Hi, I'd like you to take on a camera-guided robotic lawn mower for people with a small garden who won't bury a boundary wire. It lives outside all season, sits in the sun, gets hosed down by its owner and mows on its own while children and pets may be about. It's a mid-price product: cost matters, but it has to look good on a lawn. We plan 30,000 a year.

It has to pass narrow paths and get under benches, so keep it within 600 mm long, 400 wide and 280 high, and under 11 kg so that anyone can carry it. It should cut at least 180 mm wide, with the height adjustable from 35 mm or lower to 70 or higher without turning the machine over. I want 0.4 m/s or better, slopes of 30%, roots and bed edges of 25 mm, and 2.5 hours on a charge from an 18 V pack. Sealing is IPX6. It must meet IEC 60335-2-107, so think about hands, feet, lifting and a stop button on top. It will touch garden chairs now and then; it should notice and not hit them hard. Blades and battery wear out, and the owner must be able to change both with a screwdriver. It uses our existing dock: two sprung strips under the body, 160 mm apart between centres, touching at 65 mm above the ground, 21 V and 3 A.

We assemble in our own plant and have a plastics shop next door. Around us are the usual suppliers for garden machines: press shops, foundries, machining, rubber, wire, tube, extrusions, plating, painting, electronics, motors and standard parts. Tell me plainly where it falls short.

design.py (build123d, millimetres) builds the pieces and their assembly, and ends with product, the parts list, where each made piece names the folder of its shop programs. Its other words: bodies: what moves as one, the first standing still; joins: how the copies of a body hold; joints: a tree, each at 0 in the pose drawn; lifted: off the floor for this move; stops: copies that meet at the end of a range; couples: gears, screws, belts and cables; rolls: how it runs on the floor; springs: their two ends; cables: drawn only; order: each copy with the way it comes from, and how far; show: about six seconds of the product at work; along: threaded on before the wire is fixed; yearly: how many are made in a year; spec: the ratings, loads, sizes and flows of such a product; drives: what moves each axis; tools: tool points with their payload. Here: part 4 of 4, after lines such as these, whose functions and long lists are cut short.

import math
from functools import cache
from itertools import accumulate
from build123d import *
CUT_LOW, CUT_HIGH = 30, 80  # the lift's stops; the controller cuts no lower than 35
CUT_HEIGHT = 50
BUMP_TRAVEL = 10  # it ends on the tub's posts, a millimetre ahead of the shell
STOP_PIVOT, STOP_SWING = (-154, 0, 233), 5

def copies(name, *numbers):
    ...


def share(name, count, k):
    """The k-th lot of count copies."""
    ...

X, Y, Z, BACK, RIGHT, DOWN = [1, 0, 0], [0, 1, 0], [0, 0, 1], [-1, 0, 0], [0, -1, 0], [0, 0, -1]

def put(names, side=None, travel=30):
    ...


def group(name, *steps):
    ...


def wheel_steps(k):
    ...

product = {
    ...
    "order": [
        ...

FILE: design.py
        put(copies("Bumper spring", 1, 2), DOWN), group("bumper", put("Bumper"), put(copies("Bumper magnet", 1, 2), Z)), put("@bumper", DOWN, 60),
        put(copies("Bumper keeper", 1, 2), DOWN, 40), put(share("Bumper screw", 4, 0), DOWN, 50),
        *wheel_steps(0), *wheel_steps(1),
        put("Disc guard", DOWN, 80), put(share("Guard screw", 4, 0), DOWN, 50), put("Hub-3", DOWN), put("Hub washer-3", DOWN), put("Shaft screw, thread lock-3", DOWN),
        group("disc", put("Cutting disc"), put(share("Blade insert", 3, 0), DOWN), put(share("Blade", 3, 0), DOWN), put(share("Blade screw, thread lock", 3, 0), DOWN)),
        put("@disc", DOWN, 60), put(share("Hub screw, thread lock", 3, 2), DOWN),
        put("Battery pack", DOWN, 180), group("battery cover", put("Battery cover"), put("Bay gasket", Z), put("Battery pad", Z)),
        {"put": ["@battery cover"], "path": [[0, 0, -30], [0, 70, 0], [0, 0, -80]]}, put(share("Battery cover screw", 4, 0), DOWN),
    ],
    "show": [
        {"move": {"cutter": CUT_HIGH - CUT_HEIGHT}, "seconds": 0.8},
        {"move": {"cutter": CUT_LOW + 10 - CUT_HEIGHT, "disc": -720}, "seconds": 1},
        {"move": {"roll": 600, "disc": -3600}, "seconds": 2, "steady": True},
        {"move": {"bumper": BUMP_TRAVEL, "disc": -3960}, "seconds": 0.3},
        {"move": {"bumper": 0, "roll": 300, "caster.turn": 180, "disc": -5400}, "seconds": 1.4},
        {"move": {"stop cap": STOP_SWING, "disc": -5760}, "seconds": 0.4},
        {"move": {"stop cap": 0}, "seconds": 0.3},
    ],
    "spec": {"size": [543, 363, 247], "grams": 9500, "volts": 18, "watts": 36, "ip": 6, "run_hours": 2.5},
}
